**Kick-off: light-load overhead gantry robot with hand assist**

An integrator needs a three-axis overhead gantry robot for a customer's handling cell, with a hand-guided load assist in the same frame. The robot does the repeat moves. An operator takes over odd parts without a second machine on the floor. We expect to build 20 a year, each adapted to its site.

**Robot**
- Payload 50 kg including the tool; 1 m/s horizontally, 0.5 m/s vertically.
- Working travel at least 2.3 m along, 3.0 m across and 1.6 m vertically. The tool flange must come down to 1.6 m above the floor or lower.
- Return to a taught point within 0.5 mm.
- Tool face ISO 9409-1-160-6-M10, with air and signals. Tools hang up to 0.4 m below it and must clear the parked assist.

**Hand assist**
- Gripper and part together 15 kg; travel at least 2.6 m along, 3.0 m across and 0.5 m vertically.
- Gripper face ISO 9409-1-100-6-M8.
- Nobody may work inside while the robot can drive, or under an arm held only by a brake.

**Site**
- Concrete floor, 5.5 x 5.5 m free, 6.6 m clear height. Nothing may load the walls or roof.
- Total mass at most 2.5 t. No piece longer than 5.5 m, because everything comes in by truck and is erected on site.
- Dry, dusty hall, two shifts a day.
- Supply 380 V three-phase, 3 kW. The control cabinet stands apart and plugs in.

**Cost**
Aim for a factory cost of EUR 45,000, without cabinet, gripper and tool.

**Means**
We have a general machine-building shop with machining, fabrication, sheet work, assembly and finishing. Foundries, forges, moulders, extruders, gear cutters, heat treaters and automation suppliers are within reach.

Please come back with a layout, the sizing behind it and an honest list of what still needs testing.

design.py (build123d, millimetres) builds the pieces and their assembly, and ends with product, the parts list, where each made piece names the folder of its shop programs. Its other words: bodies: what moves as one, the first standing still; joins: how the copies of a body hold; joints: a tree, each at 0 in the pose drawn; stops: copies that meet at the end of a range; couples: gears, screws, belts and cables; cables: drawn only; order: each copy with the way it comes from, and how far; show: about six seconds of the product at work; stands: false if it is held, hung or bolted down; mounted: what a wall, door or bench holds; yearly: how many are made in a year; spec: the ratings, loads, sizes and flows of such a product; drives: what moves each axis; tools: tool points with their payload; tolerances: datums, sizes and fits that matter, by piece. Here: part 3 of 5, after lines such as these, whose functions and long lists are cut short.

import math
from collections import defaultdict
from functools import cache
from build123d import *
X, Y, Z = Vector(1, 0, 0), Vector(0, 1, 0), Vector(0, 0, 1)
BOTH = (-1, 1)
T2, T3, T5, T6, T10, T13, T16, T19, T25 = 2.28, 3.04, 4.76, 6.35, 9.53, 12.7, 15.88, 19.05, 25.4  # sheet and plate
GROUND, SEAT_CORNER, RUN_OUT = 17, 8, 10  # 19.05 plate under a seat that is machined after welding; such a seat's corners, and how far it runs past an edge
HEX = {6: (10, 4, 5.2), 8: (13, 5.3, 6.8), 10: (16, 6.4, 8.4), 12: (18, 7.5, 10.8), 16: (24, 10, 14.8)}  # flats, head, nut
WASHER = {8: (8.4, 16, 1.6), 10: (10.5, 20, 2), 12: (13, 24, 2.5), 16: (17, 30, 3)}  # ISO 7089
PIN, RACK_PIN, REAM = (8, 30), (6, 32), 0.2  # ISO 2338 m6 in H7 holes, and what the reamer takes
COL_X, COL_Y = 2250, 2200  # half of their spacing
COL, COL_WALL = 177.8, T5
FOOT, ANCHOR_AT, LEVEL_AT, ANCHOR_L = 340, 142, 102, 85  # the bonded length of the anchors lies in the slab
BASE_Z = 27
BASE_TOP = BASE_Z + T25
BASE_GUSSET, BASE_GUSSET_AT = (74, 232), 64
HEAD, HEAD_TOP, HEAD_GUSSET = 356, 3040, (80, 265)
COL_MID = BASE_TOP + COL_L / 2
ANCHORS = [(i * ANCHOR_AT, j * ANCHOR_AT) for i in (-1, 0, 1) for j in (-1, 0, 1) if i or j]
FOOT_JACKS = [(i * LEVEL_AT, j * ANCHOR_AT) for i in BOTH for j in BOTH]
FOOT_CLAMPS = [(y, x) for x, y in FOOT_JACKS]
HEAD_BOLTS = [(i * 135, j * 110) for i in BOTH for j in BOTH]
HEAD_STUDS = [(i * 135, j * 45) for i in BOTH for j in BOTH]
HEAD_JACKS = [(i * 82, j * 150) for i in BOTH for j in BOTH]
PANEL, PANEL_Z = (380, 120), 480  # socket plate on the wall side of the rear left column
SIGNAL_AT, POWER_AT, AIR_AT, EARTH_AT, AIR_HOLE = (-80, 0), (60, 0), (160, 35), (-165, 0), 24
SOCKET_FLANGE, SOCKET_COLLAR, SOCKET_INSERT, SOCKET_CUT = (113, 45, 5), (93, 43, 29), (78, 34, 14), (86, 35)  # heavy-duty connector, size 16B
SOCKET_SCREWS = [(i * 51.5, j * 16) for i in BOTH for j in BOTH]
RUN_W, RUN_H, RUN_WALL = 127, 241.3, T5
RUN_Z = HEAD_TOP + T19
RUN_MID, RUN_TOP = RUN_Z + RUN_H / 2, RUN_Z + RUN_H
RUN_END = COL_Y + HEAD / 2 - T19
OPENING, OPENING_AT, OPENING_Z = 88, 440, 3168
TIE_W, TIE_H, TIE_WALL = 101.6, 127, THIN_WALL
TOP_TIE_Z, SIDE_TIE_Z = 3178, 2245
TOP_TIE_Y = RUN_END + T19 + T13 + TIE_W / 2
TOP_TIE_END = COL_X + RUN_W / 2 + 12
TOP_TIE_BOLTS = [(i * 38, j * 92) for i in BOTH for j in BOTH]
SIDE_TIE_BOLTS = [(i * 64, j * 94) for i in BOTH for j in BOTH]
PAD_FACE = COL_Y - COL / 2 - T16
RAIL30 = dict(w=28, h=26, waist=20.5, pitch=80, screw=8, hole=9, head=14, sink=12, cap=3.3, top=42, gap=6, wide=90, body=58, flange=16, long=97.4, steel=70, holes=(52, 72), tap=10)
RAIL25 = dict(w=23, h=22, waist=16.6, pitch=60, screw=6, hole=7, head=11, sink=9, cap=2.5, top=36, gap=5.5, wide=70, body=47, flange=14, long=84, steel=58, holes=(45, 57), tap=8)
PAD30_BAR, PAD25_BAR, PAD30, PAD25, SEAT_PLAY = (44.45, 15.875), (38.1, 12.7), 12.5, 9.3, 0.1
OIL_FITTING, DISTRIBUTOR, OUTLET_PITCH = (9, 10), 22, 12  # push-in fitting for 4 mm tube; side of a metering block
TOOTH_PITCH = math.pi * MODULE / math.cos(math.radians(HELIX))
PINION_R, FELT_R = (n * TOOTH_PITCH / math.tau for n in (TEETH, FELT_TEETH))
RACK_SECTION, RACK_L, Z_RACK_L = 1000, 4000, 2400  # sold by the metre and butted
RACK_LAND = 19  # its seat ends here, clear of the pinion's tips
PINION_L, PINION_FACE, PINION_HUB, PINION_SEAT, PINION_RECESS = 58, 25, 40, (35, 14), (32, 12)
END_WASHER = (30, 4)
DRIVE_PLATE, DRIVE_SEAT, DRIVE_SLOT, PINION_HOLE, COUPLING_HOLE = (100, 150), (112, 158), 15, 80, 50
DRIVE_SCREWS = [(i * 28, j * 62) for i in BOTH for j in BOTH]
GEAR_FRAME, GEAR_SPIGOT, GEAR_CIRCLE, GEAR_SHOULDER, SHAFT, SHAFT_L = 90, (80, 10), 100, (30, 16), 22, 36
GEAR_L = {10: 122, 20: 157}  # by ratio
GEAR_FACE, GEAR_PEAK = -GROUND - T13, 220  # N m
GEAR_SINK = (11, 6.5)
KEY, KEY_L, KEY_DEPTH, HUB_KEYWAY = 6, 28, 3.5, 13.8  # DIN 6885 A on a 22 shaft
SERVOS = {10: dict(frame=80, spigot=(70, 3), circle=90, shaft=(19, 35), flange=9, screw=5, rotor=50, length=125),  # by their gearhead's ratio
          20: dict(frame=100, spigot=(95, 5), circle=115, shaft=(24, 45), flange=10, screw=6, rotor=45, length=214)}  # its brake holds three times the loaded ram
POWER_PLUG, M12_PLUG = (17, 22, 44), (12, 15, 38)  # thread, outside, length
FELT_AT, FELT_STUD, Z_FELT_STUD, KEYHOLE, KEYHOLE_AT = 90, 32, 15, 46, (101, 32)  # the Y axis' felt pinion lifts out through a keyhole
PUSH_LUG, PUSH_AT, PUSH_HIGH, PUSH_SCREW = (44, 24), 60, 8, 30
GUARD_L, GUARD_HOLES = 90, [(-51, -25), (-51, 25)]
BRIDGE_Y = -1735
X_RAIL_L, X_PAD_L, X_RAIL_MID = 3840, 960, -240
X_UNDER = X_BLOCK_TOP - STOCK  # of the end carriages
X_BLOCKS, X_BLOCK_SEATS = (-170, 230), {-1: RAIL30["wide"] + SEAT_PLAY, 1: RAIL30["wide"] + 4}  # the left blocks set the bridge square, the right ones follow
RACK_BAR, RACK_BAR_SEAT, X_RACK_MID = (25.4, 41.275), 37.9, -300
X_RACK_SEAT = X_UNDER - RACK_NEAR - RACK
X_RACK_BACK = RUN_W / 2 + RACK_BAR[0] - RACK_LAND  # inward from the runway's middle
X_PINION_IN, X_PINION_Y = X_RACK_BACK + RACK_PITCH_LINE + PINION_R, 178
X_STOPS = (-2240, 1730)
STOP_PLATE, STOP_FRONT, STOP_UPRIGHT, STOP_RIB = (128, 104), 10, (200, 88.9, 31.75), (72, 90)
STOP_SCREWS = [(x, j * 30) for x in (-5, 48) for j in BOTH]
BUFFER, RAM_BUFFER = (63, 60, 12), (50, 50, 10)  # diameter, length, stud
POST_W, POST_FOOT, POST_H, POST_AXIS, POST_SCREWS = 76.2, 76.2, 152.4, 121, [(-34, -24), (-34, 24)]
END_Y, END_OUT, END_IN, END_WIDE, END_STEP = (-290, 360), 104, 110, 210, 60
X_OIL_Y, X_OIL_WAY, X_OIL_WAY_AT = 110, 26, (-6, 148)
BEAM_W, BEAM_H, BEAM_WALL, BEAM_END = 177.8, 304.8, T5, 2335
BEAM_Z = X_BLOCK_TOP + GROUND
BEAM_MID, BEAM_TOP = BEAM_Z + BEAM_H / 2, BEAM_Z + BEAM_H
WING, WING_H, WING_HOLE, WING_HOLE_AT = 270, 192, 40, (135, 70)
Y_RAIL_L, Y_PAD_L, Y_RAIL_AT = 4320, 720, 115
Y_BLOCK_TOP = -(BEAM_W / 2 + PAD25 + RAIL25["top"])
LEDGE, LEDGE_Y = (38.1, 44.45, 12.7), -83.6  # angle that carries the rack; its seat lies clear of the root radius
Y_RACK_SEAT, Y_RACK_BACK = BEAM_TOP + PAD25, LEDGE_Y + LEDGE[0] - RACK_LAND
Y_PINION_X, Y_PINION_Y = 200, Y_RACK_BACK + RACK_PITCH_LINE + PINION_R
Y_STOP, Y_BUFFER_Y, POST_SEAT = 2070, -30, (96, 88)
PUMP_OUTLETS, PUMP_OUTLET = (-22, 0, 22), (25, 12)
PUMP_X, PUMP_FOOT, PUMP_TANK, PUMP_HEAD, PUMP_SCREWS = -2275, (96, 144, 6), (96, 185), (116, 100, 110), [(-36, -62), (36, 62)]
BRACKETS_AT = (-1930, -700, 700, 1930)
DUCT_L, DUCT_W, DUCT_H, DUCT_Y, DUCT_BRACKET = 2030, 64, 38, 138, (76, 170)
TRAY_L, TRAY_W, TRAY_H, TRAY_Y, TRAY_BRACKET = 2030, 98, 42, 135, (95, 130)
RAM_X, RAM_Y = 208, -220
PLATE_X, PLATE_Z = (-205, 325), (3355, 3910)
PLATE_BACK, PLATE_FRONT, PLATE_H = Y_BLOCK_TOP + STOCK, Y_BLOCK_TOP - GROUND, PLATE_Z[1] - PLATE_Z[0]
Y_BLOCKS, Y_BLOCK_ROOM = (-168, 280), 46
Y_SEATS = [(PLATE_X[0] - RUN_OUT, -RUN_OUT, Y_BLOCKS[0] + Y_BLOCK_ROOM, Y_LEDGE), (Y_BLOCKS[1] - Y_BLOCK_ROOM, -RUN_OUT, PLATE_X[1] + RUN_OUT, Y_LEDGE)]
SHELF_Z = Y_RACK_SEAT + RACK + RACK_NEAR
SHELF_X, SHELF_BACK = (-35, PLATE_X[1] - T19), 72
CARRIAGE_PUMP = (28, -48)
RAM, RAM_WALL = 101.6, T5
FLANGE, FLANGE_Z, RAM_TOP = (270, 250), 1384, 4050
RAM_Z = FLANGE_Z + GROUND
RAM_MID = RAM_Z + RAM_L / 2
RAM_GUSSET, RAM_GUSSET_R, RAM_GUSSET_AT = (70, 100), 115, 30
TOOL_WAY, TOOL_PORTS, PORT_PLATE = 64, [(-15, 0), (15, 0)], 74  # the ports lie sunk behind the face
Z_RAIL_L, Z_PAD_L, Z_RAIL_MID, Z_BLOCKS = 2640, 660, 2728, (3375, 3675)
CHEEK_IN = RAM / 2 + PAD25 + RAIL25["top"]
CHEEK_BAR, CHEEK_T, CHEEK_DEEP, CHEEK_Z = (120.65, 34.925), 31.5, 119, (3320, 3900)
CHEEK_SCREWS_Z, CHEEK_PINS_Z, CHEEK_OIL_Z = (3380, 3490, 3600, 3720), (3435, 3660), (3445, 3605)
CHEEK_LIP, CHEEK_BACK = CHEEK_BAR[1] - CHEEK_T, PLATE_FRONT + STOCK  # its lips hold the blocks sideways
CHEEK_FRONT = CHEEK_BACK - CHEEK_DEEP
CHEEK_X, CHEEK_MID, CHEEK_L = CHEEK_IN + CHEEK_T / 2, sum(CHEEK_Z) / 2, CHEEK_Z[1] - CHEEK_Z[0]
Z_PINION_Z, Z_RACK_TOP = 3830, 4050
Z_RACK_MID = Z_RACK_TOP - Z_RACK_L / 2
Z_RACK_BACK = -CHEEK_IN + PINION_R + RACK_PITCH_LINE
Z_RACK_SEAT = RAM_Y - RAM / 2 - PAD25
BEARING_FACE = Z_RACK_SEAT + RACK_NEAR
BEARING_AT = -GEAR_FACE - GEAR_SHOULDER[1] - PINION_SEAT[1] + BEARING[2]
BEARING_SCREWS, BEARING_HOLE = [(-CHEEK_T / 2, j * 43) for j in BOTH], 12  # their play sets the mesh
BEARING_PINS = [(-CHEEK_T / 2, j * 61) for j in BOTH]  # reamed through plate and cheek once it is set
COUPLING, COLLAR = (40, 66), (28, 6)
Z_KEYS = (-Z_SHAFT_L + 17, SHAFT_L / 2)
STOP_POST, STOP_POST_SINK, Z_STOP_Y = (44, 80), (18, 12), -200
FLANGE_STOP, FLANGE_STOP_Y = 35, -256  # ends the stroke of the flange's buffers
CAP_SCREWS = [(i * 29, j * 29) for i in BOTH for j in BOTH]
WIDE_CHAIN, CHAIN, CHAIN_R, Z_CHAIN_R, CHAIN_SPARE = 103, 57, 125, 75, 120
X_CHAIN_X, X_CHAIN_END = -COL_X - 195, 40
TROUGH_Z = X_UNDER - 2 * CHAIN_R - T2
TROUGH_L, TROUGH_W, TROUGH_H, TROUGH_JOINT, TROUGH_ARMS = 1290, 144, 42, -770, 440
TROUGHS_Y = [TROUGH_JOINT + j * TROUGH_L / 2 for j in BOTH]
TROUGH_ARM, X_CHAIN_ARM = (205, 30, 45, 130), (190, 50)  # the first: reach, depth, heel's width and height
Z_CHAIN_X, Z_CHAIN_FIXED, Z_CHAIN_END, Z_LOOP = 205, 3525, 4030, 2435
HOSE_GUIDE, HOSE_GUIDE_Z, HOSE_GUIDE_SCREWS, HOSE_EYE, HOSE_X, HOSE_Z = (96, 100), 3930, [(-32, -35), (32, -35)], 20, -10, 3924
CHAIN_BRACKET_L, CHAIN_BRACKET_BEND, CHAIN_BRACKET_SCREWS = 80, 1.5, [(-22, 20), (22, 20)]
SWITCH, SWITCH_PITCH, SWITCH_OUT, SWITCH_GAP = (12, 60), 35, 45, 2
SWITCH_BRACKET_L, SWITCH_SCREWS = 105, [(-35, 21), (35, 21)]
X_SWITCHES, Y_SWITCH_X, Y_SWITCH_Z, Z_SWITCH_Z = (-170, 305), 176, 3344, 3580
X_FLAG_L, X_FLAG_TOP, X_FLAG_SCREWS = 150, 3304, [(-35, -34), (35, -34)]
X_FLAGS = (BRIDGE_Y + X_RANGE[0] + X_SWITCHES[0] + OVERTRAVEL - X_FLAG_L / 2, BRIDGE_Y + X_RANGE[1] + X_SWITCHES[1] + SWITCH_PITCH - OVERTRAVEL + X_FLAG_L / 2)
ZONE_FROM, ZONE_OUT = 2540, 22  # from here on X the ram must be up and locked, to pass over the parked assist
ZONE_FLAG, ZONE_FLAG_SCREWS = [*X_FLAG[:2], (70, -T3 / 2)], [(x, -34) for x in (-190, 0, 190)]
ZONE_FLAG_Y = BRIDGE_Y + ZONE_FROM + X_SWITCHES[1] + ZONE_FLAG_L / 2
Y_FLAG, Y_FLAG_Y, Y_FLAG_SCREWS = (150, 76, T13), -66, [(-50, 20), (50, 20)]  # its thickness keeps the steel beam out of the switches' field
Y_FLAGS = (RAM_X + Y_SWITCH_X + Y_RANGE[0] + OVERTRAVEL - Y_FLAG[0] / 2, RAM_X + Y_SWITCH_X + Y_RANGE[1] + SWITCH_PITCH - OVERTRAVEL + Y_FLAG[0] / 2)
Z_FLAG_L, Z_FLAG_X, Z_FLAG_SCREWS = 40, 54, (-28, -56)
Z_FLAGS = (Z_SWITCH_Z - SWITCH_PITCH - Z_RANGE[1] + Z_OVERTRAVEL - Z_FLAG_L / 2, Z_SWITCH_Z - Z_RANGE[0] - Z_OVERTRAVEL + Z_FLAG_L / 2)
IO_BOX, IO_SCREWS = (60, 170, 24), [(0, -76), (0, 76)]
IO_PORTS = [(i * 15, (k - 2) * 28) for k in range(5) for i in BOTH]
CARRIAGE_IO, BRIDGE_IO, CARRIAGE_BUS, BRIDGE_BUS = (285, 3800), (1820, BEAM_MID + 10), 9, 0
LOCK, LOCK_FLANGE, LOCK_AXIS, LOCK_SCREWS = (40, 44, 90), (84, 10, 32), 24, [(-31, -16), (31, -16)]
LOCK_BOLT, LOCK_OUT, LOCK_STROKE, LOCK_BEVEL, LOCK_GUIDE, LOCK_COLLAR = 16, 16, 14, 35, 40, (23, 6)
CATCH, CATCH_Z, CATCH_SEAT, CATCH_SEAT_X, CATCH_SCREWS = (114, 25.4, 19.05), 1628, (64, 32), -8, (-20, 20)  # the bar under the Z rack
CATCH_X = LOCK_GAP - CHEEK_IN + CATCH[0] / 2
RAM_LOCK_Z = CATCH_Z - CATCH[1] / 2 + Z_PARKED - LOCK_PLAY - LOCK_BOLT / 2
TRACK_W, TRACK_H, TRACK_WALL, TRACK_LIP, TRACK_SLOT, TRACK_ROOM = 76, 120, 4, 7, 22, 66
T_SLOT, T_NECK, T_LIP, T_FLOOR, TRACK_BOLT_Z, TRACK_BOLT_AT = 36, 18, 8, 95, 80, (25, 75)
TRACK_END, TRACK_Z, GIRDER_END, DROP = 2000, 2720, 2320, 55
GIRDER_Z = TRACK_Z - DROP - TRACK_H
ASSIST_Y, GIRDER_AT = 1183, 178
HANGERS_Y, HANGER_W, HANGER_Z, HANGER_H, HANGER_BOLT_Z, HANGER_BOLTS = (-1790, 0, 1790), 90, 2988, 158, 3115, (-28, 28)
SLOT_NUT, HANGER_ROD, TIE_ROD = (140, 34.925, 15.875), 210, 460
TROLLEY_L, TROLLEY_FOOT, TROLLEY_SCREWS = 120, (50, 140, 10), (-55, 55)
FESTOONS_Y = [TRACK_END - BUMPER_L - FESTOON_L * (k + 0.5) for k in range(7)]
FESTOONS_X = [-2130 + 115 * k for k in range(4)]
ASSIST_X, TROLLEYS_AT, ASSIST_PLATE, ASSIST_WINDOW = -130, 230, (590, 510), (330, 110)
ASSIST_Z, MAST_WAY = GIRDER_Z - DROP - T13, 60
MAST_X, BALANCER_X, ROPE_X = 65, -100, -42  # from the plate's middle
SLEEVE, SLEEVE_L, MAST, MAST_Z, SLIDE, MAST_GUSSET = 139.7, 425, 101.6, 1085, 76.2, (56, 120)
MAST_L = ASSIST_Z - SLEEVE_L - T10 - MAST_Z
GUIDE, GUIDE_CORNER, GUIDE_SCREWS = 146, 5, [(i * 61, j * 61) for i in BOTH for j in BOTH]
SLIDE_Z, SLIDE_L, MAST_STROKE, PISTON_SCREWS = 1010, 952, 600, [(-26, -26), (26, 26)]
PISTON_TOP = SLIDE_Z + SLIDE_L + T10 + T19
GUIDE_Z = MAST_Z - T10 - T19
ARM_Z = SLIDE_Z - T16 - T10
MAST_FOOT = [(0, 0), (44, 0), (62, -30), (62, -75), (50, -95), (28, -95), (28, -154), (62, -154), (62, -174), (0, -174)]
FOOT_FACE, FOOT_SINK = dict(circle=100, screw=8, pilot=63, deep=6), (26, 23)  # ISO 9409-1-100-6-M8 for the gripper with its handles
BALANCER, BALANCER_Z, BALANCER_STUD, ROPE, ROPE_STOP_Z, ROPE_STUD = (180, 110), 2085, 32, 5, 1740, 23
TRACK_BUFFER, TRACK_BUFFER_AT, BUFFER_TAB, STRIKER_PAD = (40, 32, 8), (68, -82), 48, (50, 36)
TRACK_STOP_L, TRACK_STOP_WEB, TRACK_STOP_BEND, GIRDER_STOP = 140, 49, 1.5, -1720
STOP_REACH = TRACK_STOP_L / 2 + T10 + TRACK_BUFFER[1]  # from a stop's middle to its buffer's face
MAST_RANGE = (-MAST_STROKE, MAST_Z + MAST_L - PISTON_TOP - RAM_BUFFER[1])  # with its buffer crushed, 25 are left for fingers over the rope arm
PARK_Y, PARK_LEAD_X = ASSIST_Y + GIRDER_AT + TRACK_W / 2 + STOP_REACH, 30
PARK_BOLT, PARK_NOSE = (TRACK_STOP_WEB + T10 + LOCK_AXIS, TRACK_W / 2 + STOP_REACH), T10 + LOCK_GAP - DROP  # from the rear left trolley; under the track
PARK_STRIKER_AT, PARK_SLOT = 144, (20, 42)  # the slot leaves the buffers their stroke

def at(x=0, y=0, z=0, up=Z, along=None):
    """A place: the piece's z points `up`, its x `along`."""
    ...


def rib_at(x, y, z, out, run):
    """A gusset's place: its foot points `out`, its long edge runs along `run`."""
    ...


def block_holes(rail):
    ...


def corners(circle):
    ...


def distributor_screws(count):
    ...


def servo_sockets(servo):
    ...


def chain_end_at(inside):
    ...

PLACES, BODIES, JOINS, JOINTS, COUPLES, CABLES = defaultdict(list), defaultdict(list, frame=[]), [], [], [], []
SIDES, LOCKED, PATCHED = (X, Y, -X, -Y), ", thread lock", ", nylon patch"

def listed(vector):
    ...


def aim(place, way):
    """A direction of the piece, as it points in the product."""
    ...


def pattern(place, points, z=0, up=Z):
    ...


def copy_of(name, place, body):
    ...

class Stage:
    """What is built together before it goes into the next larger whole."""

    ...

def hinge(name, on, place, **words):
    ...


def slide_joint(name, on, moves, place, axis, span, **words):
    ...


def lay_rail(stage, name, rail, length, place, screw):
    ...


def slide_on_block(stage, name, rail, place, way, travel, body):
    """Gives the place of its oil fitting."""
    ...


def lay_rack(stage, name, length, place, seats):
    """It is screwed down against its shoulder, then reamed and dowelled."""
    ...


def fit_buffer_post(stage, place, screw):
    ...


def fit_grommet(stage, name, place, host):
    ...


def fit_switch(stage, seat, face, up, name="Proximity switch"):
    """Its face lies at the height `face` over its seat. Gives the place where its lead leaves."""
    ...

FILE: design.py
def fit_switches(stage, place, slots, face, up):
    bracket = Stage(f"switch bracket {len(PLACES['Switch bracket']) + 1}", stage.body)
    bracket.put("Switch bracket", place)
    return bracket, [fit_switch(bracket, place * Pos(k * SWITCH_PITCH, SWITCH_OUT), face, up) for k in slots]


def screw_bracket(stage, place):
    stage.screw(6, 12, [place * at(x, T3, z, Y) for x, z in SWITCH_SCREWS], lock=LOCKED)


def fit_plug(stage, name, socket):
    """Gives the place where its cable leaves."""
    stage.put(name, socket, travel=15)
    return socket * Pos(0, 0, (POWER_PLUG if name == "Power plug" else M12_PLUG)[2])


def fit_io_box(stage, place, ports, bus):
    """`bus`: the port that brings the fieldbus and the 24 V."""
    stage.put("IO box", place)
    stage.screw(4, 30, pattern(place, IO_SCREWS, IO_BOX[2]), lock=LOCKED)
    stage.put("Socket cap", pattern(place, [port for k, port in enumerate(IO_PORTS) if k not in ports], IO_BOX[2]), travel=15)
    return {k: fit_plug(stage, "Bus plug" if k == bus else "M12 plug", place * Pos(*IO_PORTS[k], IO_BOX[2])) for k in ports}


def fit_pump(stage, place):
    stage.unit([("Oil tank", None, 0), ("Oil pump", None, 0)], place)
    stage.screw(6, 14, pattern(place, PUMP_SCREWS, PUMP_FOOT[2]), lock=PATCHED)  # a liquid lock would crack the tank
    return [place * at(x, PUMP_HEAD[1] / 2 + PUMP_OUTLET[1], PUMP_TANK[1] + PUMP_OUTLET[0], Y) for x in PUMP_OUTLETS]


def fit_distributor(stage, count, place):
    stage.put(f"Oil distributor {count}", place)
    stage.screw(4, 30, pattern(place, [(x, 0) for x in distributor_screws(count)], DISTRIBUTOR), lock=LOCKED)


def fit_lock(stage, name, place, out, way):
    """`out`: how far its bolt has come out of its stroke. Gives the place where its cable leaves."""
    LOCKS[name] = [copy_of("Lock", place, stage.body), copy_of("Lock bolt", place * Pos(0, 0, out - LOCK_STROKE), name)]
    stage.steps.append({"put": LOCKS[name], "path": [listed(move) for move in stage.way_out(place, aim(place, way), 60)]})
    stage.screw(8, 20, [place * at(x, LOCK_FLANGE[1] - LOCK_AXIS, z, Y) for x, z in LOCK_SCREWS], lock=LOCKED)
    LOCK_SLIDES.append(slide_joint(name, stage.body, name, place.position, aim(place, Z), (-out, LOCK_STROKE - out)))
    STRIKERS[name, -1] = STRIKERS[name, 1] = LOCKS[name]
    return fit_plug(stage, "M12 plug", place * at(0, 0, -LOCK[2], -Z))


class Drive:
    """A servo, its gearhead and its pinion. `frame`: z toward the pinion, x toward the rack; `gearhead`: the face that it is screwed by."""

    def __init__(self, name, axis, on, frame, rack, felt, sockets, ratio=10, gearhead=None):
        self.name, self.axis, self.on, self.frame, self.sockets, self.ratio = name, axis, on, frame, sockets, ratio
        self.gearhead = gearhead or frame * Pos(0, 0, GEAR_FACE)
        self.felt = frame * Pos(PINION_R - FELT_R, felt * FELT_AT)
        gap = (frame.inverse() * rack).position.Y
        self.turn = math.degrees(gap % TOOTH_PITCH / PINION_R)
        self.felt_turn = math.degrees((gap - felt * FELT_AT) % TOOTH_PITCH / FELT_R)
        self.pinion = frame * Pos(0, 0, GEAR_FACE + GEAR_SHOULDER[1]) * Rot(0, 0, self.turn)
        self.turning, self.rotor, self.oiler = f"{name} pinion", f"{name} rotor", f"{name} felt pinion"
        for body, place in ((self.turning, frame), (self.rotor, frame), (self.oiler, self.felt)):
            hinge(body, on, place)

    def key(self, stage, shaft, z):
        stage.put("Key", shaft * at(SHAFT / 2 - KEY_DEPTH, 0, z, X, Z), travel=10, body=self.turning)

    def build(self):
        stage, brake, servo = Stage(f"{self.name} drive", self.on), self.ratio == 20, SERVOS[self.ratio]
        gear, motor = ("Z gearhead", "Brake servo") if brake else ("Gearhead", "Servo")
        _, output, hub = stage.unit([(gear, None, 0), (f"{gear} output", self.turning, self.turn), (f"{gear} input", self.rotor, 0)], self.gearhead)
        stage.put("Drive plate", self.gearhead)
        stage.screw(6, 16, pattern(self.gearhead, corners(GEAR_CIRCLE), T13 - GEAR_SINK[1]))
        self.servo = self.gearhead * Pos(0, 0, -GEAR_L[self.ratio]) * Rot(0, 0, self.sockets)
        self.motor = stage.unit([(motor, None, 0), (f"{motor} rotor", self.rotor, 0)], self.servo, -Z)
        stage.screw(servo["screw"], 20, pattern(self.servo, corners(servo["circle"]), -servo["flange"], -Z))
        JOINS.append([self.motor[1], hub, "clamp"])  # the gearhead's clamping hub
        COUPLES.append({"follows": self.rotor, "drive": self.turning, "ratio": self.ratio, "between": [hub, output], "unit": True})
        self.key(stage, self.gearhead * Rot(0, 0, self.turn), GEAR_SHOULDER[1] + SHAFT_L / 2)
        self.output = output
        return stage

    def fit_pinion(self, stage):
        self.wheel = stage.put("Pinion", self.pinion, body=self.turning)[0]

    def secure_pinion(self, stage):
        floor = PINION_L - PINION_RECESS[1]
        stage.put("End washer", self.pinion * Pos(0, 0, floor), travel=20, body=self.turning)
        stage.screw(8, 30, [self.pinion * Pos(0, 0, floor + END_WASHER[1])], body=self.turning, lock=LOCKED)

    def fit_oiler(self, stage, through=None):
        """Its stud takes a nut behind a plate `through` thick; where the ram passes behind the plate, a short one is screwed in with thread lock."""
        felt = "Felt" if through else "Z felt"
        self.felt_wheel = stage.unit([(f"{felt} axle", None, 0), (f"{felt} pinion", self.oiler, self.felt_turn)], self.felt)[1]
        if through:
            stage.nut(10, [self.felt * at(0, 0, -through, -Z)], washers=True, travel=18)

    def fit_guard(self, stage):
        stage.put("Pinion guard", self.frame * at(along=-Y), -Y)
        stage.screw(6, 12, pattern(self.frame, GUARD_HOLES, T2), lock=LOCKED)

    def weld_lug(self, stage, name, host):
        stage.put(name, self.frame * at(-PUSH_AT, 0, -T19 - PUSH_LUG[1] / 2, -X, Y), Y, weld=host)

    def screw_down(self, stage, length=30):
        stage.screw(8, length, pattern(self.gearhead, DRIVE_SCREWS, up=-Z), washers=True)

    def mount(self, stage):
        """It is lowered in with its pinion on, pushed into mesh and screwed down."""
        drive = self.build()
        self.fit_pinion(drive)
        self.secure_pinion(drive)
        stage.take(drive, aim(self.frame, -X) * 5, aim(self.frame, -Z) * 100)
        stage.screw(8, PUSH_SCREW, [self.frame * at(-DRIVE_PLATE[0] / 2 - PUSH_SCREW, 0, -T19 - PUSH_HIGH, -X)], lock=LOCKED)
        self.screw_down(stage)

    def plug(self, stage):
        self.leads = [fit_plug(stage, name, self.servo * socket) for name, socket in zip(("Power plug", "M12 plug"), servo_sockets(SERVOS[self.ratio]))]

    def mesh(self, way, rack):
        """`way`: the direction in which its axis carries the pinion along the rack."""
        sense = aim(self.frame, Y).dot(way)
        for body, wheel, r in ((self.turning, self.wheel, PINION_R), (self.oiler, self.felt_wheel, FELT_R)):
            COUPLES.append({"follows": body, "drive": self.axis, "ratio": round(-sense * math.degrees(1 / r), 5), "between": [wheel, rack]})


site = Stage("site")
STRIKERS, LOCKS, LOCK_SLIDES, OILERS = {}, {}, [], {}

# ---- Columns
COLUMNS = {(i, j): Pos(i * COL_X, j * COL_Y) for i in BOTH for j in BOTH}
ON_PANEL = COLUMNS[-1, 1] * at(-COL / 2 - T16, 0, PANEL_Z, -X, Z)
MOUNTED = site.put(f"Anchor M16x{ANCHOR_L}", [place for foot in COLUMNS.values() for place in pattern(foot, ANCHORS, ANCHOR_L)], travel=100)
MOUNTED += site.put("Floor plate", list(COLUMNS.values()), travel=100)
for n, ((i, j), foot) in enumerate(COLUMNS.items(), 1):
    column = Stage(f"column {n}")
    base = column.put("Base plate", foot * Pos(0, 0, BASE_Z))
    post = column.put("Cable column" if (i, j) == (-1, 1) else "Column", foot * at(0, 0, COL_MID, Y, Z), X, weld=base)
    head = column.put("Head plate", foot * Pos(0, 0, HEAD_TOP - T19), weld=post)
    column.put("Base gusset", [foot * rib_at(*(out * COL / 2 + out.cross(Z) * k * BASE_GUSSET_AT + Z * BASE_TOP), out, Z) for out in SIDES for k in BOTH], X, 100, base + post)
    column.put("Head gusset", [foot * rib_at(*(out * COL / 2 + Z * (HEAD_TOP - T19)), out, -Z) for out in SIDES], X, 100, head + post)
    column.put("Tie pad", [foot * at(0, k * COL / 2, SIDE_TIE_Z, Y * k) for k in BOTH], weld=post)
    if (i, j) == (-1, 1):
        column.put("Socket plate", ON_PANEL * Pos(0, 0, -T16), weld=post)
    site.take(column, Z * 100)
    site.around = foot
    site.set_screws(16, 70, pattern(foot, FOOT_JACKS, T19), BASE_TOP - T19)
    site.bolt(16, 50, pattern(foot, FOOT_CLAMPS, BASE_TOP))
    site.nut(16, pattern(foot, ANCHORS, BASE_TOP), washers=True)
    site.around = None
for name, point in (("Signal socket", SIGNAL_AT), ("Power socket", POWER_AT)):
    site.put(name, ON_PANEL * Pos(point))
    site.screw(4, 12, pattern(ON_PANEL * Pos(point), SOCKET_SCREWS, SOCKET_FLANGE[2]))
site.put("Air port", ON_PANEL * Pos(AIR_AT), travel=40)
site.put("Washer M8", ON_PANEL * Pos(EARTH_AT), travel=20)

site.screw(8, 16, [ON_PANEL * Pos(*EARTH_AT, WASHER[8][2])], "Earth bolt", washers=True)  # the frame's earth lead goes between its washers

# ---- Runways with their rails and racks
X_RACKS, X_RACK_AT = {}, {}
for i, side in zip(BOTH, ("Left", "Right")):
    x, runway = i * COL_X, Stage(f"{side.lower()} runway")
    beam = runway.put(f"{side} runway", at(x, 0, RUN_MID, Z, Y))
    for j in BOTH:
        shoe = runway.put("Runway foot", COLUMNS[i, j] * Pos(0, 0, HEAD_TOP), -Z, weld=beam)
        runway.put("Runway end plate", at(x, j * RUN_END, RUN_Z, Y * j, X * -j), weld=beam + shoe)
    runway.butt("X rail pad", at(x, X_RAIL_MID, RUN_TOP, Z, Y), X_RAIL_L, X_PAD_L, beam)
    bars = runway.butt("X rack bar", at(x - i * (RUN_W + RACK_BAR[0]) / 2, X_RACK_MID, X_RACK_SEAT - RACK_BAR_SEAT, Z, Y * i), RACK_L, RACK_SECTION, beam, Y)
    stops = [at(x, y + j * (STOP_PLATE[0] / 2 - STOP_FRONT), RUN_TOP, Z, Y * j) for y, j in zip(X_STOPS, BOTH)]
    runway.put("Stop seat", stops, weld=beam)
    runway.put("Bolt sleeve", [at(x, y + d, HANGER_BOLT_Z) for y in HANGERS_Y for d in HANGER_BOLTS], X, RUN_W + 10, beam)
    if i < 0:
        for y in TROUGHS_Y:
            arms = runway.put("Trough arm", [rib_at(x - RUN_W / 2, y + j * TROUGH_ARMS, TROUGH_Z, -X, Z) for j in BOTH], X, weld=beam)
            runway.put("Chain trough", at(X_CHAIN_X, y, TROUGH_Z, Z, Y), weld=arms)
        fit_grommet(runway, "Runway grommet", at(x, COL_Y, RUN_Z, -Z), beam[0])
        fit_grommet(runway, "Runway grommet", at(x - RUN_W / 2, OPENING_AT, OPENING_Z, -X), beam[0])
        fit_grommet(runway, "Lead grommet", at(x + PARK_LEAD_X, PARK_Y, RUN_Z, -Z), beam[0])
    site.take(runway, Z * 100)
    for j in BOTH:
        head = COLUMNS[i, j] * Pos(0, 0, HEAD_TOP)
        site.around = head
        site.set_screws(12, 80, pattern(head, HEAD_JACKS, up=-Z), T19)
        site.bolt(16, 80, pattern(head, HEAD_BOLTS, -T19, -Z))
        site.around = None
        site.put(f"Stud M16x{ANCHOR_L}", pattern(head, HEAD_STUDS, 80 - T19), travel=90)
        site.nut(16, pattern(head, HEAD_BOLTS + HEAD_STUDS, T19), washers=True)
    lay_rail(site, "X rail", RAIL30, X_RAIL_L, at(x, X_RAIL_MID, RUN_TOP + PAD30, Z, Y), 25)
    X_RACK_AT[i] = at(x - i * X_RACK_BACK, X_RACK_MID, X_RACK_SEAT, Z, Y * i)
    X_RACKS[i] = lay_rack(site, "Rack", RACK_L, X_RACK_AT[i], bars)
    for y, k in zip(reversed(X_BLOCKS), BOTH):
        OILERS["x", i, y] = slide_on_block(site, "X block", RAIL30, at(x, BRIDGE_Y + y, RUN_TOP + PAD30, Z, Y * k), X * -k, BRIDGE_Y + y - X_RAIL_MID + X_RAIL_L / 2 + 70, "bridge")
    for j, place in zip(BOTH, stops):
        stop = Stage(f"stop {len(PLACES['Stop foot']) + 1}")
        shoe = stop.put("Stop foot", place * Pos(0, 0, T13))
        front = STOP_FRONT - STOP_PLATE[0] / 2
        upright = stop.put("Stop upright", place * at(front, 0, T13 + T16 + STOP_UPRIGHT[0] / 2, X, Z), X, weld=shoe)
        stop.put("Stop rib", place * rib_at(front + STOP_UPRIGHT[2], 0, T13 + T16, X, Z), Y, 220, shoe + upright)
        site.take(stop, Z * 60)
        site.bolt(10, 30, pattern(place, STOP_SCREWS, T13 + T16), washers=True)
        STRIKERS["x", j] = upright[0]
for name, y, screws in [*[("X flag", y, X_FLAG_SCREWS) for y in X_FLAGS], ("Zone flag", ZONE_FLAG_Y, ZONE_FLAG_SCREWS)]:
    flag = at(COL_X + RUN_W / 2, y, X_FLAG_TOP, Z, -Y)
    site.put(name, flag, Y)
    site.screw(4, 8, [flag * at(a, T3, b, Y) for a, b in screws], lock=LOCKED)

# ---- Top ties
for j, end in zip(BOTH, ("front", "rear")):
    tie = Stage(f"{end} tie")
    bar = tie.put("Top tie", at(0, j * TOP_TIE_Y, TOP_TIE_Z))
    tie.put("Tie cap", [at(i * TOP_TIE_END, j * TOP_TIE_Y, TOP_TIE_Z, X * i, Y * i) for i in BOTH], weld=bar)
    plates = [at(i * COL_X, j * (RUN_END + T19), TOP_TIE_Z, Y * j) for i in BOTH]
    for place in plates:
        end_plate = tie.put("Top tie plate", place, -Z, weld=bar)
        tie.put("Top tie rib", [place * rib_at(0, k * TIE_H / 2, T13, Y * k, Z) for k in BOTH], X, weld=bar + end_plate)
    site.take(tie, Y * j * 100)
    site.bolt(12, 30, [bolt for place in plates for bolt in pattern(place, TOP_TIE_BOLTS, T13)])


# ---- Assist: tracks on their hangers
def hang_trolleys(stage, guided, profile, end, places, body):
    """Trolleys go in at the profile's end, the farthest first."""
    for place in sorted(places, key=lambda place: (profile.inverse() * place).position.X):
        copy = stage.put("Trolley" if guided else "Floating trolley", place, X, end - (profile.inverse() * place).position.X + 100, body=body)[0]
        yield copy


def hang_festoons(stage, profile, end, spots, way, track):
    for x in sorted(spots, key=lambda x: way * x):
        runner = stage.put("Festoon trolley", profile * Pos(x, 0), X * way, end - way * x + 60)[0]
        JOINS.append([runner, track, "rests"])


def slide_in_nuts(stage, profile, end, spots):
    for x in sorted(spots, key=abs):
        way = 1 if x >= 0 else -1
        stage.put("Slot nut", profile * Pos(x, 0, TRACK_H - T_LIP), X * way, end - way * x + SLOT_NUT[0])


def cap_profile(stage, profile, end):
    return stage.put("End cap", [profile * at(k * end, 0, 0, Z, X * k) for k in BOTH], X)


def fit_track_stop(stage, place, way):
    """`way`: the end of it that carries the buffer."""
    stop, tab = Stage(f"track stop {len(PLACES['Track stop']) + 1}", stage.body), place * at(way * TRACK_STOP_L / 2, *TRACK_BUFFER_AT, X * way)
    stop.put("Buffer tab", tab, weld=stop.put("Track stop", place))
    stage.take(stop, Z * 20, aim(place, Y) * 100)
    stage.bolt(12, 30, pattern(place, [(x, 0) for x in TROLLEY_SCREWS], TRACK_H + T10), lock=LOCKED)
    return stage.put("Track buffer", tab * Pos(0, 0, T10), travel=20)[0]


GIRDERS_Y, PARK_BUFFERS, GIRDER_BUFFERS, GIRDERS = [ASSIST_Y + j * GIRDER_AT for j in BOTH], {}, {}, {}
for i, side in zip(BOTH, ("left", "right")):
    x, track = i * COL_X, Stage(f"{side} track")
    for y in HANGERS_Y:
        hanger = Stage(f"hanger {len(PLACES['Hanger floor']) + 1}")
        floor = hanger.put("Hanger floor", at(x, y, HANGER_Z))
        hanger.put("Hanger side", [at(x + k * RUN_W / 2, y, HANGER_Z + T10 + HANGER_H / 2, X * k, Y * k) for k in BOTH], Y, weld=floor)
        site.take(hanger, -Z * 110)
        site.bolt(12, 160, [at(x - i * (RUN_W / 2 + T10), y + d, HANGER_BOLT_Z, X * -i) for d in HANGER_BOLTS])
        site.nut(12, [at(x + i * (RUN_W / 2 + T10), y + d, HANGER_BOLT_Z, X * i) for d in HANGER_BOLTS], travel=18)
    profile = at(x, 0, TRACK_Z, Z, Y)
    rail = track.put("Assist track", profile)[0]
    slide_in_nuts(track, profile, TRACK_END, (*HANGERS_Y, PARK_Y))
    runners = list(hang_trolleys(track, i < 0, profile, TRACK_END, [profile * Pos(y, 0) for y in GIRDERS_Y], "assist bridge"))
    if i < 0:
        hang_festoons(track, profile, TRACK_END, FESTOONS_Y, 1, rail)
    PARK_BUFFERS[i] = fit_track_stop(track, at(x, PARK_Y, TRACK_Z, Z, Y * i), -i)
    caps = cap_profile(track, profile, TRACK_END)
    STRIKERS["assist bridge", -1] = [runners[0], caps[0]]
    cross = [k * (TRACK_END - TRACK_BOLT_AT[0]) for k in BOTH]
    track.bolt(10, 90, [profile * at(a, TRACK_W / 2, TRACK_BOLT_Z, Y) for a in cross])
    track.nut(10, [profile * at(a, -TRACK_W / 2, TRACK_BOLT_Z, -Y) for a in cross])
    hangers = [(y, 0) for y in HANGERS_Y]
    track.put(f"Rod M16x{HANGER_ROD}", pattern(profile, hangers, T_FLOOR + 1 + HANGER_ROD))
    track.nut(16, pattern(profile, hangers, TRACK_H), washers=True, travel=HANGER_ROD)
    track.put("Nut M16", pattern(profile, hangers, HANGER_Z - TRACK_Z - HEX[16][2]))
    site.take(track, -Z * 50, X * -i * 300)
    for y in HANGERS_Y:
        site.steps.append({"put": [copy_of("Nut M16", at(x, y, HANGER_Z + T10), "frame")], "path": [[0, 0, 32], [0, 80, 0]]})

# ---- Assist: twin girders, plate and mast
girders = Stage("assist bridge", "assist bridge")
for j, y in zip(BOTH, GIRDERS_Y):
    girder, profile = Stage(f"{'front' if j < 0 else 'rear'} girder", "assist bridge"), at(0, y, GIRDER_Z)
    GIRDERS[j] = girder.put("Assist girder", profile)[0]
    slide_in_nuts(girder, profile, GIRDER_END, [-COL_X, COL_X, GIRDER_STOP - STOP_REACH] + [PARK_STRIKER_AT - COL_X] * (j > 0))
    runners = list(hang_trolleys(girder, j > 0, profile, GIRDER_END, [profile * Pos(ASSIST_X + k * TROLLEYS_AT, 0) for k in BOTH], "assist trolley"))
    if j > 0:
        hang_festoons(girder, profile, GIRDER_END, FESTOONS_X, -1, GIRDERS[j])
    GIRDER_BUFFERS[j] = fit_track_stop(girder, at(GIRDER_STOP - STOP_REACH, y, GIRDER_Z, Z, X * -j), -j)
    STRIKERS["assist trolley", 1] = [runners[1], cap_profile(girder, profile, GIRDER_END)[1]]
    girders.take(girder, Y * j * 100)
    if j < 0:
        girders.put("Girder spacer", [at(i * (GIRDER_END - sum(TRACK_BOLT_AT) / 2), ASSIST_Y, GIRDER_Z + TRACK_BOLT_Z, Z, Y) for i in BOTH], X)
tie_rods = [at(i * (GIRDER_END - x), ASSIST_Y, GIRDER_Z + TRACK_BOLT_Z, Y) for i in BOTH for x in TRACK_BOLT_AT]
girders.put(f"Rod M10x{TIE_ROD}", [place * Pos(0, 0, TIE_ROD / 2) for place in tie_rods], travel=TIE_ROD)
girders.nut(10, [place * at(0, 0, k * (GIRDER_AT + TRACK_W / 2), Z * k) for place in tie_rods for k in BOTH])
site.take(girders, -Z * 100)
site.body = "assist bridge"
for place in [at(i * COL_X, y, TRACK_Z - DROP) for i in BOTH for y in GIRDERS_Y]:
    site.around = place
    site.bolt(12, 30, pattern(place, [(x, 0) for x in TROLLEY_SCREWS], TROLLEY_FOOT[2]), lock=LOCKED)
STRIKERS["assist bridge", 1] = [GIRDERS[1], PARK_BUFFERS[-1]]
place, site.around = at(-COL_X, GIRDERS_Y[1], TRACK_Z - DROP), None
site.put("Park striker", place, X, 100)
site.around = place
site.bolt(12, 30, pattern(place, [(PARK_STRIKER_AT + x, 0) for x in TROLLEY_SCREWS], T10), lock=LOCKED)
site.body, site.around = "frame", at(-COL_X, PARK_Y, TRACK_Z + PARK_NOSE)
PARK_TAIL = fit_lock(site, "parking lock", at(PARK_BOLT[0] - COL_X, PARK_Y, TRACK_Z + PARK_NOSE, -Z, Y), LOCK_STROKE, -Z)
site.around = None

mast, axis = Stage("mast", "assist trolley"), Pos(ASSIST_X + MAST_X, ASSIST_Y)
upright = lambda z: axis * at(0, 0, z, Y, Z)
deck = mast.put("Assist plate", at(ASSIST_X, ASSIST_Y, ASSIST_Z))
sleeve = mast.put("Mast sleeve", upright(ASSIST_Z - SLEEVE_L / 2), -X, weld=deck)
mast.put("Mast gusset", [axis * rib_at(*(out * SLEEVE / 2 + Z * ASSIST_Z), out, -Z) for out in SIDES], Y, 130, deck + sleeve)
pads = [at(ASSIST_X - ASSIST_PLATE[0] / 2, ASSIST_Y + j * (GIRDER_AT - TRACK_BUFFER_AT[0]), ASSIST_Z - STRIKER_PAD[1] / 2, X) for j in BOTH]
STRIKERS["assist trolley", -1] = [mast.put("Striker pad", pads, -Y, weld=deck)[1], GIRDER_BUFFERS[1]]
floor = mast.put("Sleeve floor", axis * Pos(0, 0, MAST_Z + MAST_L), -Z, weld=sleeve)
outer = mast.put("Mast tube", upright(MAST_Z + MAST_L / 2), -X, weld=floor)
mast.put("Mast flange", axis * Pos(0, 0, MAST_Z - T10), -Z, weld=outer)
slide = Stage("mast slide", "mast")
inner = slide.put("Mast slide", upright(SLIDE_Z + SLIDE_L / 2))
collar = slide.put("Slide collar", [axis * at(0, 0, MAST_Z - T10 + MAST_STROKE, Z, X * k) for k in BOTH], X + Y, weld=inner)[:1]
slide.put("Slide top", axis * Pos(0, 0, SLIDE_Z + SLIDE_L), weld=inner)
slide.put("Slide bottom", axis * Pos(0, 0, SLIDE_Z - T16), -Z, weld=inner)
slide.put("Mast piston", axis * Pos(0, 0, SLIDE_Z + SLIDE_L + T10))
slide.screw(8, 30, pattern(axis, PISTON_SCREWS, PISTON_TOP), washers=True, lock=LOCKED)
buffer = slide.put("Ram buffer", axis * Pos(0, 0, PISTON_TOP), travel=20)
mast.take(slide, -Z * (SLIDE_L + 50))
guide = mast.put("Mast guide", axis * Pos(0, 0, GUIDE_Z), -Z, 100)
mast.screw(8, 30, pattern(axis, GUIDE_SCREWS, GUIDE_Z, -Z), washers=True, lock=LOCKED)
mast.put("Rope arm", axis * Pos(0, 0, ARM_Z), -Z, body="mast")
mast.put("Mast foot", axis * Pos(0, 0, ARM_Z), -Z, body="mast")
mast.screw(16, 180, [axis * at(0, 0, ARM_Z + MAST_FOOT[-1][1] + FOOT_SINK[1], -Z)], body="mast", lock=LOCKED)
STRIKERS["mast", -1], STRIKERS["mast", 1] = collar + guide, buffer + floor
DRUM_AT = at(ASSIST_X + BALANCER_X, ASSIST_Y, BALANCER_Z, Y)
BALANCER_PAIR = [copy_of("Balancer", at(ASSIST_X + BALANCER_X, ASSIST_Y, ASSIST_Z), "assist trolley"), copy_of("Balancer drum", DRUM_AT, "balancer drum")]
mast.steps.append({"put": BALANCER_PAIR, "from": [0, 0, -1], "travel": BALANCER_STUD + 5})
mast.nut(12, [at(ASSIST_X + BALANCER_X, ASSIST_Y, ASSIST_Z + T13)], washers=True, kind="Lock nut")
mast.body = "mast"
mast.put("Rope end", at(ASSIST_X + ROPE_X, ASSIST_Y, ARM_Z + T10), travel=ROPE_STUD + 5)
mast.nut(8, [at(ASSIST_X + ROPE_X, ASSIST_Y, ARM_Z, -Z)], washers=True, kind="Lock nut")
ROPE_A_DEGREE = math.radians(BALANCER_X - ROPE_X)
hinge("balancer drum", "assist trolley", DRUM_AT, range=[round(end / ROPE_A_DEGREE, 3) for end in reversed(MAST_RANGE)], holds_by=BALANCER_PAIR)  # its spring and its friction
COUPLES.append({"follows": "mast", "drive": "balancer drum", "ratio": round(ROPE_A_DEGREE, 6), "cable": True})  # the hand moves the mast, and the drum follows
site.take(mast, -Z * 100)
site.body = "assist trolley"
site.bolt(12, 25, [at(ASSIST_X + k * TROLLEYS_AT, y + d, GIRDER_Z - DROP + TROLLEY_FOOT[2]) for k in BOTH for y in GIRDERS_Y for d in TROLLEY_SCREWS], washers=True, lock=LOCKED)
site.body = "frame"

# ---- Side ties
for i, side in zip(BOTH, ("left", "right")):
    tie = Stage(f"{side} tie")
    bar = tie.put("Side tie", at(i * COL_X, 0, SIDE_TIE_Z, Z, Y))
    plates = [at(i * COL_X, j * PAD_FACE, SIDE_TIE_Z, Y * -j) for j in BOTH]
    for place in plates:
        end_plate = tie.put("Side tie plate", place, -Z, weld=bar)
        tie.put("Side tie rib", [place * rib_at(out.X * TIE_W / 2, out.Y * TIE_H / 2, T13, out, Z) for out in SIDES], X, 70, bar + end_plate)
    site.take(tie, X * i * 200)
    site.around = plates[0]
    site.bolt(12, 25, [bolt for place in plates for bolt in pattern(place, SIDE_TIE_BOLTS, T13)])
    site.around = None

# ---- Bridge
ON_BRIDGE = Pos(0, BRIDGE_Y)
X_DRIVES = {i: Drive(f"{side} x", "x", "bridge", ON_BRIDGE * at(i * (COL_X - X_PINION_IN), X_PINION_Y, X_UNDER, -Z, X * i), X_RACK_AT[i], -i, -90 * i) for i, side in zip(BOTH, ("left", "right"))}
bridge = Stage("bridge", "bridge")
beam = bridge.put("Bridge beam", ON_BRIDGE * at(0, 0, BEAM_MID))
for i, side in zip(BOTH, ("Left", "Right")):
    shoe = bridge.put(f"{side} end carriage", ON_BRIDGE * at(i * COL_X, 0, X_UNDER if i < 0 else BEAM_Z, Z * -i, X * -i), Z * i, weld=beam)
    wing = bridge.put("Beam end plate", ON_BRIDGE * at(i * BEAM_END, 0, BEAM_Z, X * i, Y * i), weld=beam + shoe)
    X_DRIVES[i].weld_lug(bridge, "X push lug", shoe)
    if i < 0:
        bridge.put("X chain arm", ON_BRIDGE * at(X_CHAIN_X + X_CHAIN_ARM[0] / 2 - 50, X_CHAIN_END, X_UNDER - T10), -Z, weld=shoe)
pads = [ON_BRIDGE * at(0, -BEAM_W / 2, BEAM_MID + j * Y_RAIL_AT, -Y) for j in BOTH]
for pad in pads:
    bridge.butt("Y rail pad", pad, Y_RAIL_L, Y_PAD_L, beam)
ledges = bridge.butt("Y rack ledge", ON_BRIDGE * at(0, LEDGE_Y, BEAM_TOP), RACK_L, RACK_SECTION, beam)
bridge.put("Post seat", [ON_BRIDGE * at(i * (Y_STOP + BUFFER[1] + POST_FOOT / 2), Y_BUFFER_Y, BEAM_TOP, Z, X * -i) for i in BOTH], weld=beam)
bridge.put("Pump seat", ON_BRIDGE * at(PUMP_X, 0, BEAM_TOP), weld=beam)
for i in BOTH:
    spots = [x for x in BRACKETS_AT if i * x > 0]
    arms = bridge.put("Duct bracket", [ON_BRIDGE * at(x, DUCT_BRACKET[1] / 2, BEAM_Z - T6) for x in spots], -Z, weld=beam)
    bridge.put("Cable duct", ON_BRIDGE * at(i * DUCT_L / 2, DUCT_Y, BEAM_Z), weld=arms)
    arms = bridge.put("Tray bracket", [ON_BRIDGE * rib_at(x, BEAM_W / 2, BEAM_TOP, Y, -Z) for x in spots], X, 100, beam)
    bridge.put("Chain tray", ON_BRIDGE * at(i * TRAY_L / 2, TRAY_Y, BEAM_TOP), weld=arms)
for j, pad in zip(BOTH, pads):
    lay_rail(bridge, "Y rail", RAIL25, Y_RAIL_L, pad * Pos(0, 0, PAD25), 20)
    for x, k in zip(Y_BLOCKS, BOTH):
        OILERS["y", k, j] = slide_on_block(bridge, "Y block", RAIL25, pad * at(RAM_X + x, 0, PAD25, Z, X * k), X, Y_RAIL_L / 2 - k * (RAM_X + x) + 50, "carriage")
Y_RACK_AT = ON_BRIDGE * at(0, Y_RACK_BACK, Y_RACK_SEAT)
Y_RACK = lay_rack(bridge, "Rack", RACK_L, Y_RACK_AT, ledges)
for x in Y_FLAGS:
    flag = ON_BRIDGE * at(x, Y_FLAG_Y, BEAM_Z - Y_FLAG[2])
    bridge.put("Y flag", flag, -Z)
    bridge.screw(4, 20, pattern(flag, Y_FLAG_SCREWS, up=-Z), lock=LOCKED)
fit_grommet(bridge, "Wing grommet", ON_BRIDGE * at(BEAM_END + T10, WING_HOLE_AT[0], BEAM_Z + WING_HOLE_AT[1], X), wing[0])
site.take(bridge, Z * 100)
site.body = "bridge"
site.screw(10, 30, [ON_BRIDGE * at(i * COL_X + b, y + a, BEAM_Z) for i in BOTH for y in X_BLOCKS for a, b in block_holes(RAIL30)])
for i in BOTH:
    X_DRIVES[i].mount(site)
    X_DRIVES[i].fit_oiler(site, GROUND)
    X_DRIVES[i].fit_guard(site)
    X_DRIVES[i].mesh(Y, X_RACKS[i])
    X_DRIVES[i].plug(site)
    fit_distributor(site, 3, ON_BRIDGE * at(i * COL_X, X_OIL_Y, BEAM_Z, Z, X * -i))
    for y, j in zip(END_Y, BOTH):
        buffer = fit_buffer_post(site, ON_BRIDGE * at(i * COL_X, y, BEAM_Z, Z, X * -j), 35)
        if i > 0:
            STRIKERS["x", j] = [buffer, STRIKERS["x", j]]
    STRIKERS["y", i] = fit_buffer_post(site, ON_BRIDGE * at(i * (Y_STOP + BUFFER[1]), Y_BUFFER_Y, BEAM_TOP + T13, Z, Y * -i), 30)
BRIDGE_OUTLETS = fit_pump(site, ON_BRIDGE * at(PUMP_X, 0, BEAM_TOP + T10))
BRIDGE_PORTS = fit_io_box(site, ON_BRIDGE * at(BRIDGE_IO[0], BEAM_W / 2, BRIDGE_IO[1], Y, Z), (BRIDGE_BUS, 2, 4, 6, 8), BRIDGE_BUS)
X_TAILS = []
for y, slots in zip(X_SWITCHES, ((1, 0), (-1,))):
    place = ON_BRIDGE * at(COL_X + END_OUT, y, X_UNDER + T19 / 2 - SWITCH_SCREWS[0][1], Z, -Y)
    face = X_FLAG_TOP + SWITCH_GAP - place.position.Z
    bracket, tails = fit_switches(site, place, slots, face, -Z)
    X_TAILS += tails + ([fit_switch(bracket, place * Pos(0, ZONE_OUT), face, -Z, "Zone switch")] if y > 0 else [])
    site.take(bracket, X * 60)
    screw_bracket(site, place)

# ---- Carriage with its Z drive
ON_CARRIAGE = Pos(RAM_X, BRIDGE_Y)
ON_RAM = ON_CARRIAGE * Pos(0, RAM_Y)
Z_RACK_AT = ON_CARRIAGE * at(Z_RACK_BACK, Z_RACK_SEAT, Z_RACK_MID, -Y, Z)
y_drive = Drive("y", "y", "carriage", ON_CARRIAGE * at(Y_PINION_X, Y_PINION_Y, SHELF_Z, -Z, -Y), Y_RACK_AT, 1, -90)
z_drive = Drive("z", "z", "carriage", ON_CARRIAGE * at(-CHEEK_IN, BEARING_FACE, Z_PINION_Z, -Y), Z_RACK_AT, 1, 180, 20, ON_CARRIAGE * at(-CHEEK_IN, Y_BLOCK_TOP + T13, Z_PINION_Z, -Y))
carriage = Stage("carriage", "carriage")
wall = carriage.put("Carriage plate", ON_CARRIAGE * at(0, PLATE_BACK, PLATE_Z[0], -Y))
shelf = carriage.put("Drive shelf", ON_CARRIAGE * at(0, 0, SHELF_Z), Y, weld=wall)
rib = carriage.put("Striker rib", ON_CARRIAGE * at(SHELF_X[1], PLATE_BACK, SHELF_Z, X, Y), weld=wall + shelf)
arm = carriage.put("Y chain arm", ON_CARRIAGE * at(PLATE_X[0], PLATE_BACK, SHELF_Z, X, Y), X, weld=wall)
STRIKERS["y", -1], STRIKERS["y", 1] = arm + [STRIKERS["y", -1]], rib + [STRIKERS["y", 1]]
y_drive.weld_lug(carriage, "Y push lug", shelf)
CHEEKS = {i: ON_CARRIAGE * at(i * CHEEK_IN, CHEEK_BACK, CHEEK_MID, X * i, Z * i) for i in BOTH}
screw_cheek = lambda i: carriage.screw(10, 35, [ON_CARRIAGE * at(i * CHEEK_X, PLATE_BACK, z, Y) for z in CHEEK_SCREWS_Z])
cheeks = {-1: carriage.put("Left cheek", CHEEKS[-1], Y)[0]}
screw_cheek(-1)
drive = z_drive.build()
coupling = drive.put("Coupling", z_drive.gearhead * Pos(0, 0, GEAR_SHOULDER[1] + SHAFT_L + 0.5 - COUPLING[1] / 2) * Rot(0, 0, z_drive.turn), body=z_drive.turning)[0]
keyed = Stage("z shaft", z_drive.turning)
shaft = keyed.put("Z shaft", z_drive.pinion)[0]
for z in Z_KEYS:
    z_drive.key(keyed, z_drive.pinion, z)
drive.take(keyed, -Y * 50)
JOINS += [[coupling, z_drive.output, "clamp"], [coupling, shaft, "clamp"]]
carriage.take(drive, Y * 170)  # drive and bearing plate stay loose until the ram is in
seat = carriage.put("Bearing plate", z_drive.frame)[0]
borne = Stage("z pinion with its bearing", "carriage")
z_drive.fit_pinion(borne)
rings = borne.unit([("Bearing outer ring", None, 0), ("Bearing inner ring", z_drive.turning, 0)], z_drive.frame * Pos(0, 0, -BEARING_AT), -Z, 20)
JOINS += [[rings[1], z_drive.wheel, "press"], [rings[0], seat, "glue"]]  # bearing retainer, which a puller undoes
carriage.take(borne, -Y * 60)
z_drive.secure_pinion(carriage)
z_drive.fit_oiler(carriage)

# ---- Ram
ram = Stage("ram", "ram")
TOOL_FLANGE = ram.put("Tool flange", ON_RAM * at(0, 0, FLANGE_Z))
ram.put("Port plate", ON_RAM * at(0, 0, RAM_Z), weld=TOOL_FLANGE)
stem = ram.put("Ram tube", ON_RAM * at(0, 0, RAM_MID, -Y, Z), X, weld=TOOL_FLANGE)
ram.put("Ram plug", ON_RAM * at(0, 0, RAM_TOP - T16), weld=stem)
ram.put("Ram gusset", [ON_RAM * rib_at(k * RAM_GUSSET_AT, j * RAM / 2, RAM_Z, Y * j, Z) for j in BOTH for k in BOTH], X, 80, stem + TOOL_FLANGE)
pads = {i: ON_RAM * at(i * RAM / 2, 0, Z_RAIL_MID, X * i, Z) for i in BOTH}
for pad in pads.values():
    ram.butt("Z rail pad", pad, Z_RAIL_L, Z_PAD_L, stem)
bars = ram.butt("Z rack pad", ON_RAM * at(Z_RACK_BACK - RACK_LAND + PAD25_BAR[0] / 2, -RAM / 2, Z_RACK_MID, -Y, Z), Z_RACK_L, RACK_SECTION, stem, short="Short rack pad")
place = ON_RAM * at(CATCH_SEAT_X, -RAM / 2, CATCH_Z, -Y)
ram.put("Catch seat", place, weld=stem)
ram.put("Catch bar", place * Pos(CATCH_X - CATCH_SEAT_X, 0, T13))
ram.screw(10, 30, pattern(place, [(x, 0) for x in CATCH_SCREWS], T13 + CATCH[2]), lock=LOCKED)
for i, pad in pads.items():
    lay_rail(ram, "Z rail", RAIL25, Z_RAIL_L, pad * Pos(0, 0, PAD25), 20)
    for z, j in zip(Z_BLOCKS, BOTH):
        OILERS["z", i, j] = slide_on_block(ram, "Z block", RAIL25, pad * at(z - Z_RAIL_MID, 0, PAD25, Z, X * -j), X * -j, RAM_TOP - z + 60, "carriage")
z_drive.mesh(-Z, lay_rack(ram, "Z rack", Z_RACK_L, Z_RACK_AT, bars))
for z in Z_FLAGS:
    flag = ON_RAM * at(Z_FLAG_X, -RAM / 2, z, -Y, -Z)
    ram.put("Z flag", flag)
    ram.screw(4, 8, pattern(flag, [(0, y) for y in Z_FLAG_SCREWS], T3), lock=LOCKED)
for name, port in zip(("Air port", "Tool socket"), pattern(ON_RAM, TOOL_PORTS, RAM_Z, -Z)):
    ram.put(name, port, travel=70)
ram_buffers = lambda z, up, y=Z_STOP_Y: pattern(ON_CARRIAGE, [(i * CHEEK_X, y) for i in BOTH], z, up)
lower = ram.put("Ram buffer", ram_buffers(RAM_Z, Z), travel=20)
ram.put("Flange stop", ram_buffers(RAM_Z, Z, FLANGE_STOP_Y), travel=20)
ram.screw(10, 35, ram_buffers(RAM_Z + FLANGE_STOP - STOP_POST_SINK[1], Z, FLANGE_STOP_Y), lock=LOCKED)
carriage.take(ram, X * 60, -Y * 200)
cheeks[1] = copy_of("Right cheek", CHEEKS[1], "carriage")
carriage.steps.append({"put": [cheeks[1]], "path": [listed(X * (CHEEK_LIP + 1)), listed(-Y * 150)]})
STRIKERS["z", 1] = [lower[1], cheeks[1]]

screw_block = lambda i: carriage.screw(8, 45, [CHEEKS[i] * Pos(i * (z - CHEEK_MID) + a, CHEEK_BACK - RAM_Y + b, CHEEK_T) for z in Z_BLOCKS for a, b in block_holes(RAIL25)])
screw_block(-1)
screw_block(1)
screw_cheek(1)
for i in BOTH:  # reamed once the ram is set square
    carriage.pin(PIN, [ON_CARRIAGE * at(i * CHEEK_X, PLATE_BACK, z, Y) for z in CHEEK_PINS_Z], wall[0], cheeks[i])
carriage.screw(10, 35, pattern(z_drive.frame, BEARING_SCREWS), washers=True)  # the bearing plate sets the mesh
carriage.pin(PIN, pattern(z_drive.frame, BEARING_PINS), seat, cheeks[-1])
z_drive.screw_down(carriage, 25)  # last, where the shaft in its bearing has centred it
z_drive.fit_guard(carriage)
posts = carriage.put("Stop post", ram_buffers(CHEEK_Z[1], Z))
carriage.screw(10, 80, ram_buffers(CHEEK_Z[1] + STOP_POST[1] - STOP_POST_SINK[1], Z))
cap, carriage.body = Stage("ram cap", "ram"), "ram"
fit_grommet(cap, "Cap grommet", ON_RAM * at(0, 0, RAM_TOP + T16), cap.put("Ram cap", ON_RAM * at(0, 0, RAM_TOP))[0])
STRIKERS["z", -1] = cap.put("Ram buffer", ram_buffers(RAM_TOP, -Z), travel=20)[1:] + posts[1:]
bracket = ON_RAM * at(Z_CHAIN_X, 0, RAM_TOP + T16)
cap.put("Z chain bracket", bracket)
cap.screw(8, 20, pattern(bracket, CHAIN_BRACKET_SCREWS, T6), lock=LOCKED)
carriage.take(cap, Z * 100)
carriage.screw(10, 30, pattern(ON_RAM, CAP_SCREWS, RAM_TOP + T16), lock=LOCKED)
carriage.body = "carriage"
ends = pattern(ON_CARRIAGE * at(Z_CHAIN_X, PLATE_FRONT, Z_CHAIN_FIXED, -Y, -Z), [(0, k * chain_end_at(CHAIN)) for k in BOTH])
carriage.put("Chain end", ends)
carriage.screw(6, 30, [end * at(0, 0, -GROUND if end.position.X > RAM_X + Y_SEATS[1][0] else -T19, -Z) for end in ends], lock=LOCKED)
place = ON_CARRIAGE * at(Z_CHAIN_X, PLATE_BACK + T3, HOSE_GUIDE_Z, -Y)
guide = carriage.put("Hose guide", place, -Z, 20)[0]
carriage.screw(6, 12, pattern(place, HOSE_GUIDE_SCREWS, up=-Z), lock=LOCKED)
fit_grommet(carriage, "Hose grommet", place * at(HOSE_X, HOSE_Z - HOSE_GUIDE_Z, 0, -Z), guide)
for x in Y_BLOCKS:
    fit_distributor(carriage, 5, ON_CARRIAGE * at(x, PLATE_FRONT, BEAM_MID, -Y, Z))
y_drive.fit_oiler(carriage, T19)
y_drive.fit_guard(carriage)
site.take(carriage, Z * 55, -Y * 300, Z * 100)
site.body = "carriage"
site.screw(8, 30, [ON_CARRIAGE * at(x + a, PLATE_FRONT, BEAM_MID + j * Y_RAIL_AT + b, -Y) for x in Y_BLOCKS for j in BOTH for a, b in block_holes(RAIL25)])
y_drive.mount(site)
y_drive.mesh(X, Y_RACK)
CARRIAGE_OUTLETS = fit_pump(site, ON_CARRIAGE * at(*CARRIAGE_PUMP, SHELF_Z + T19, Z, -X))
CARRIAGE_PORTS = fit_io_box(site, ON_CARRIAGE * at(CARRIAGE_IO[0], PLATE_FRONT, CARRIAGE_IO[1], -Y), range(len(IO_PORTS)), CARRIAGE_BUS)
RAM_LOCK_TAIL = fit_lock(site, "ram lock", ON_CARRIAGE * at(-CHEEK_IN, CHEEK_FRONT - LOCK_AXIS, RAM_LOCK_Z, X, Z), 0, Y)
y_drive.plug(site)
z_drive.plug(site)
place = ON_CARRIAGE * at(Y_SWITCH_X, PLATE_BACK, Y_SWITCH_Z)
bracket, Y_TAILS = fit_switches(site, place, (-1, 0, 1), BEAM_Z - Y_FLAG[2] - SWITCH_GAP - Y_SWITCH_Z, Z)
site.take(bracket, -Z * 60)
screw_bracket(site, place)
place = ON_CARRIAGE * at(CHEEK_IN, CHEEK_FRONT, Z_SWITCH_Z, X, Z)
bracket, Z_TAILS = fit_switches(site, place, (-1, 0, 1), Z_FLAG_X + SWITCH_GAP - CHEEK_IN, -Z)
site.take(bracket, -Y * 60)
screw_bracket(site, place)
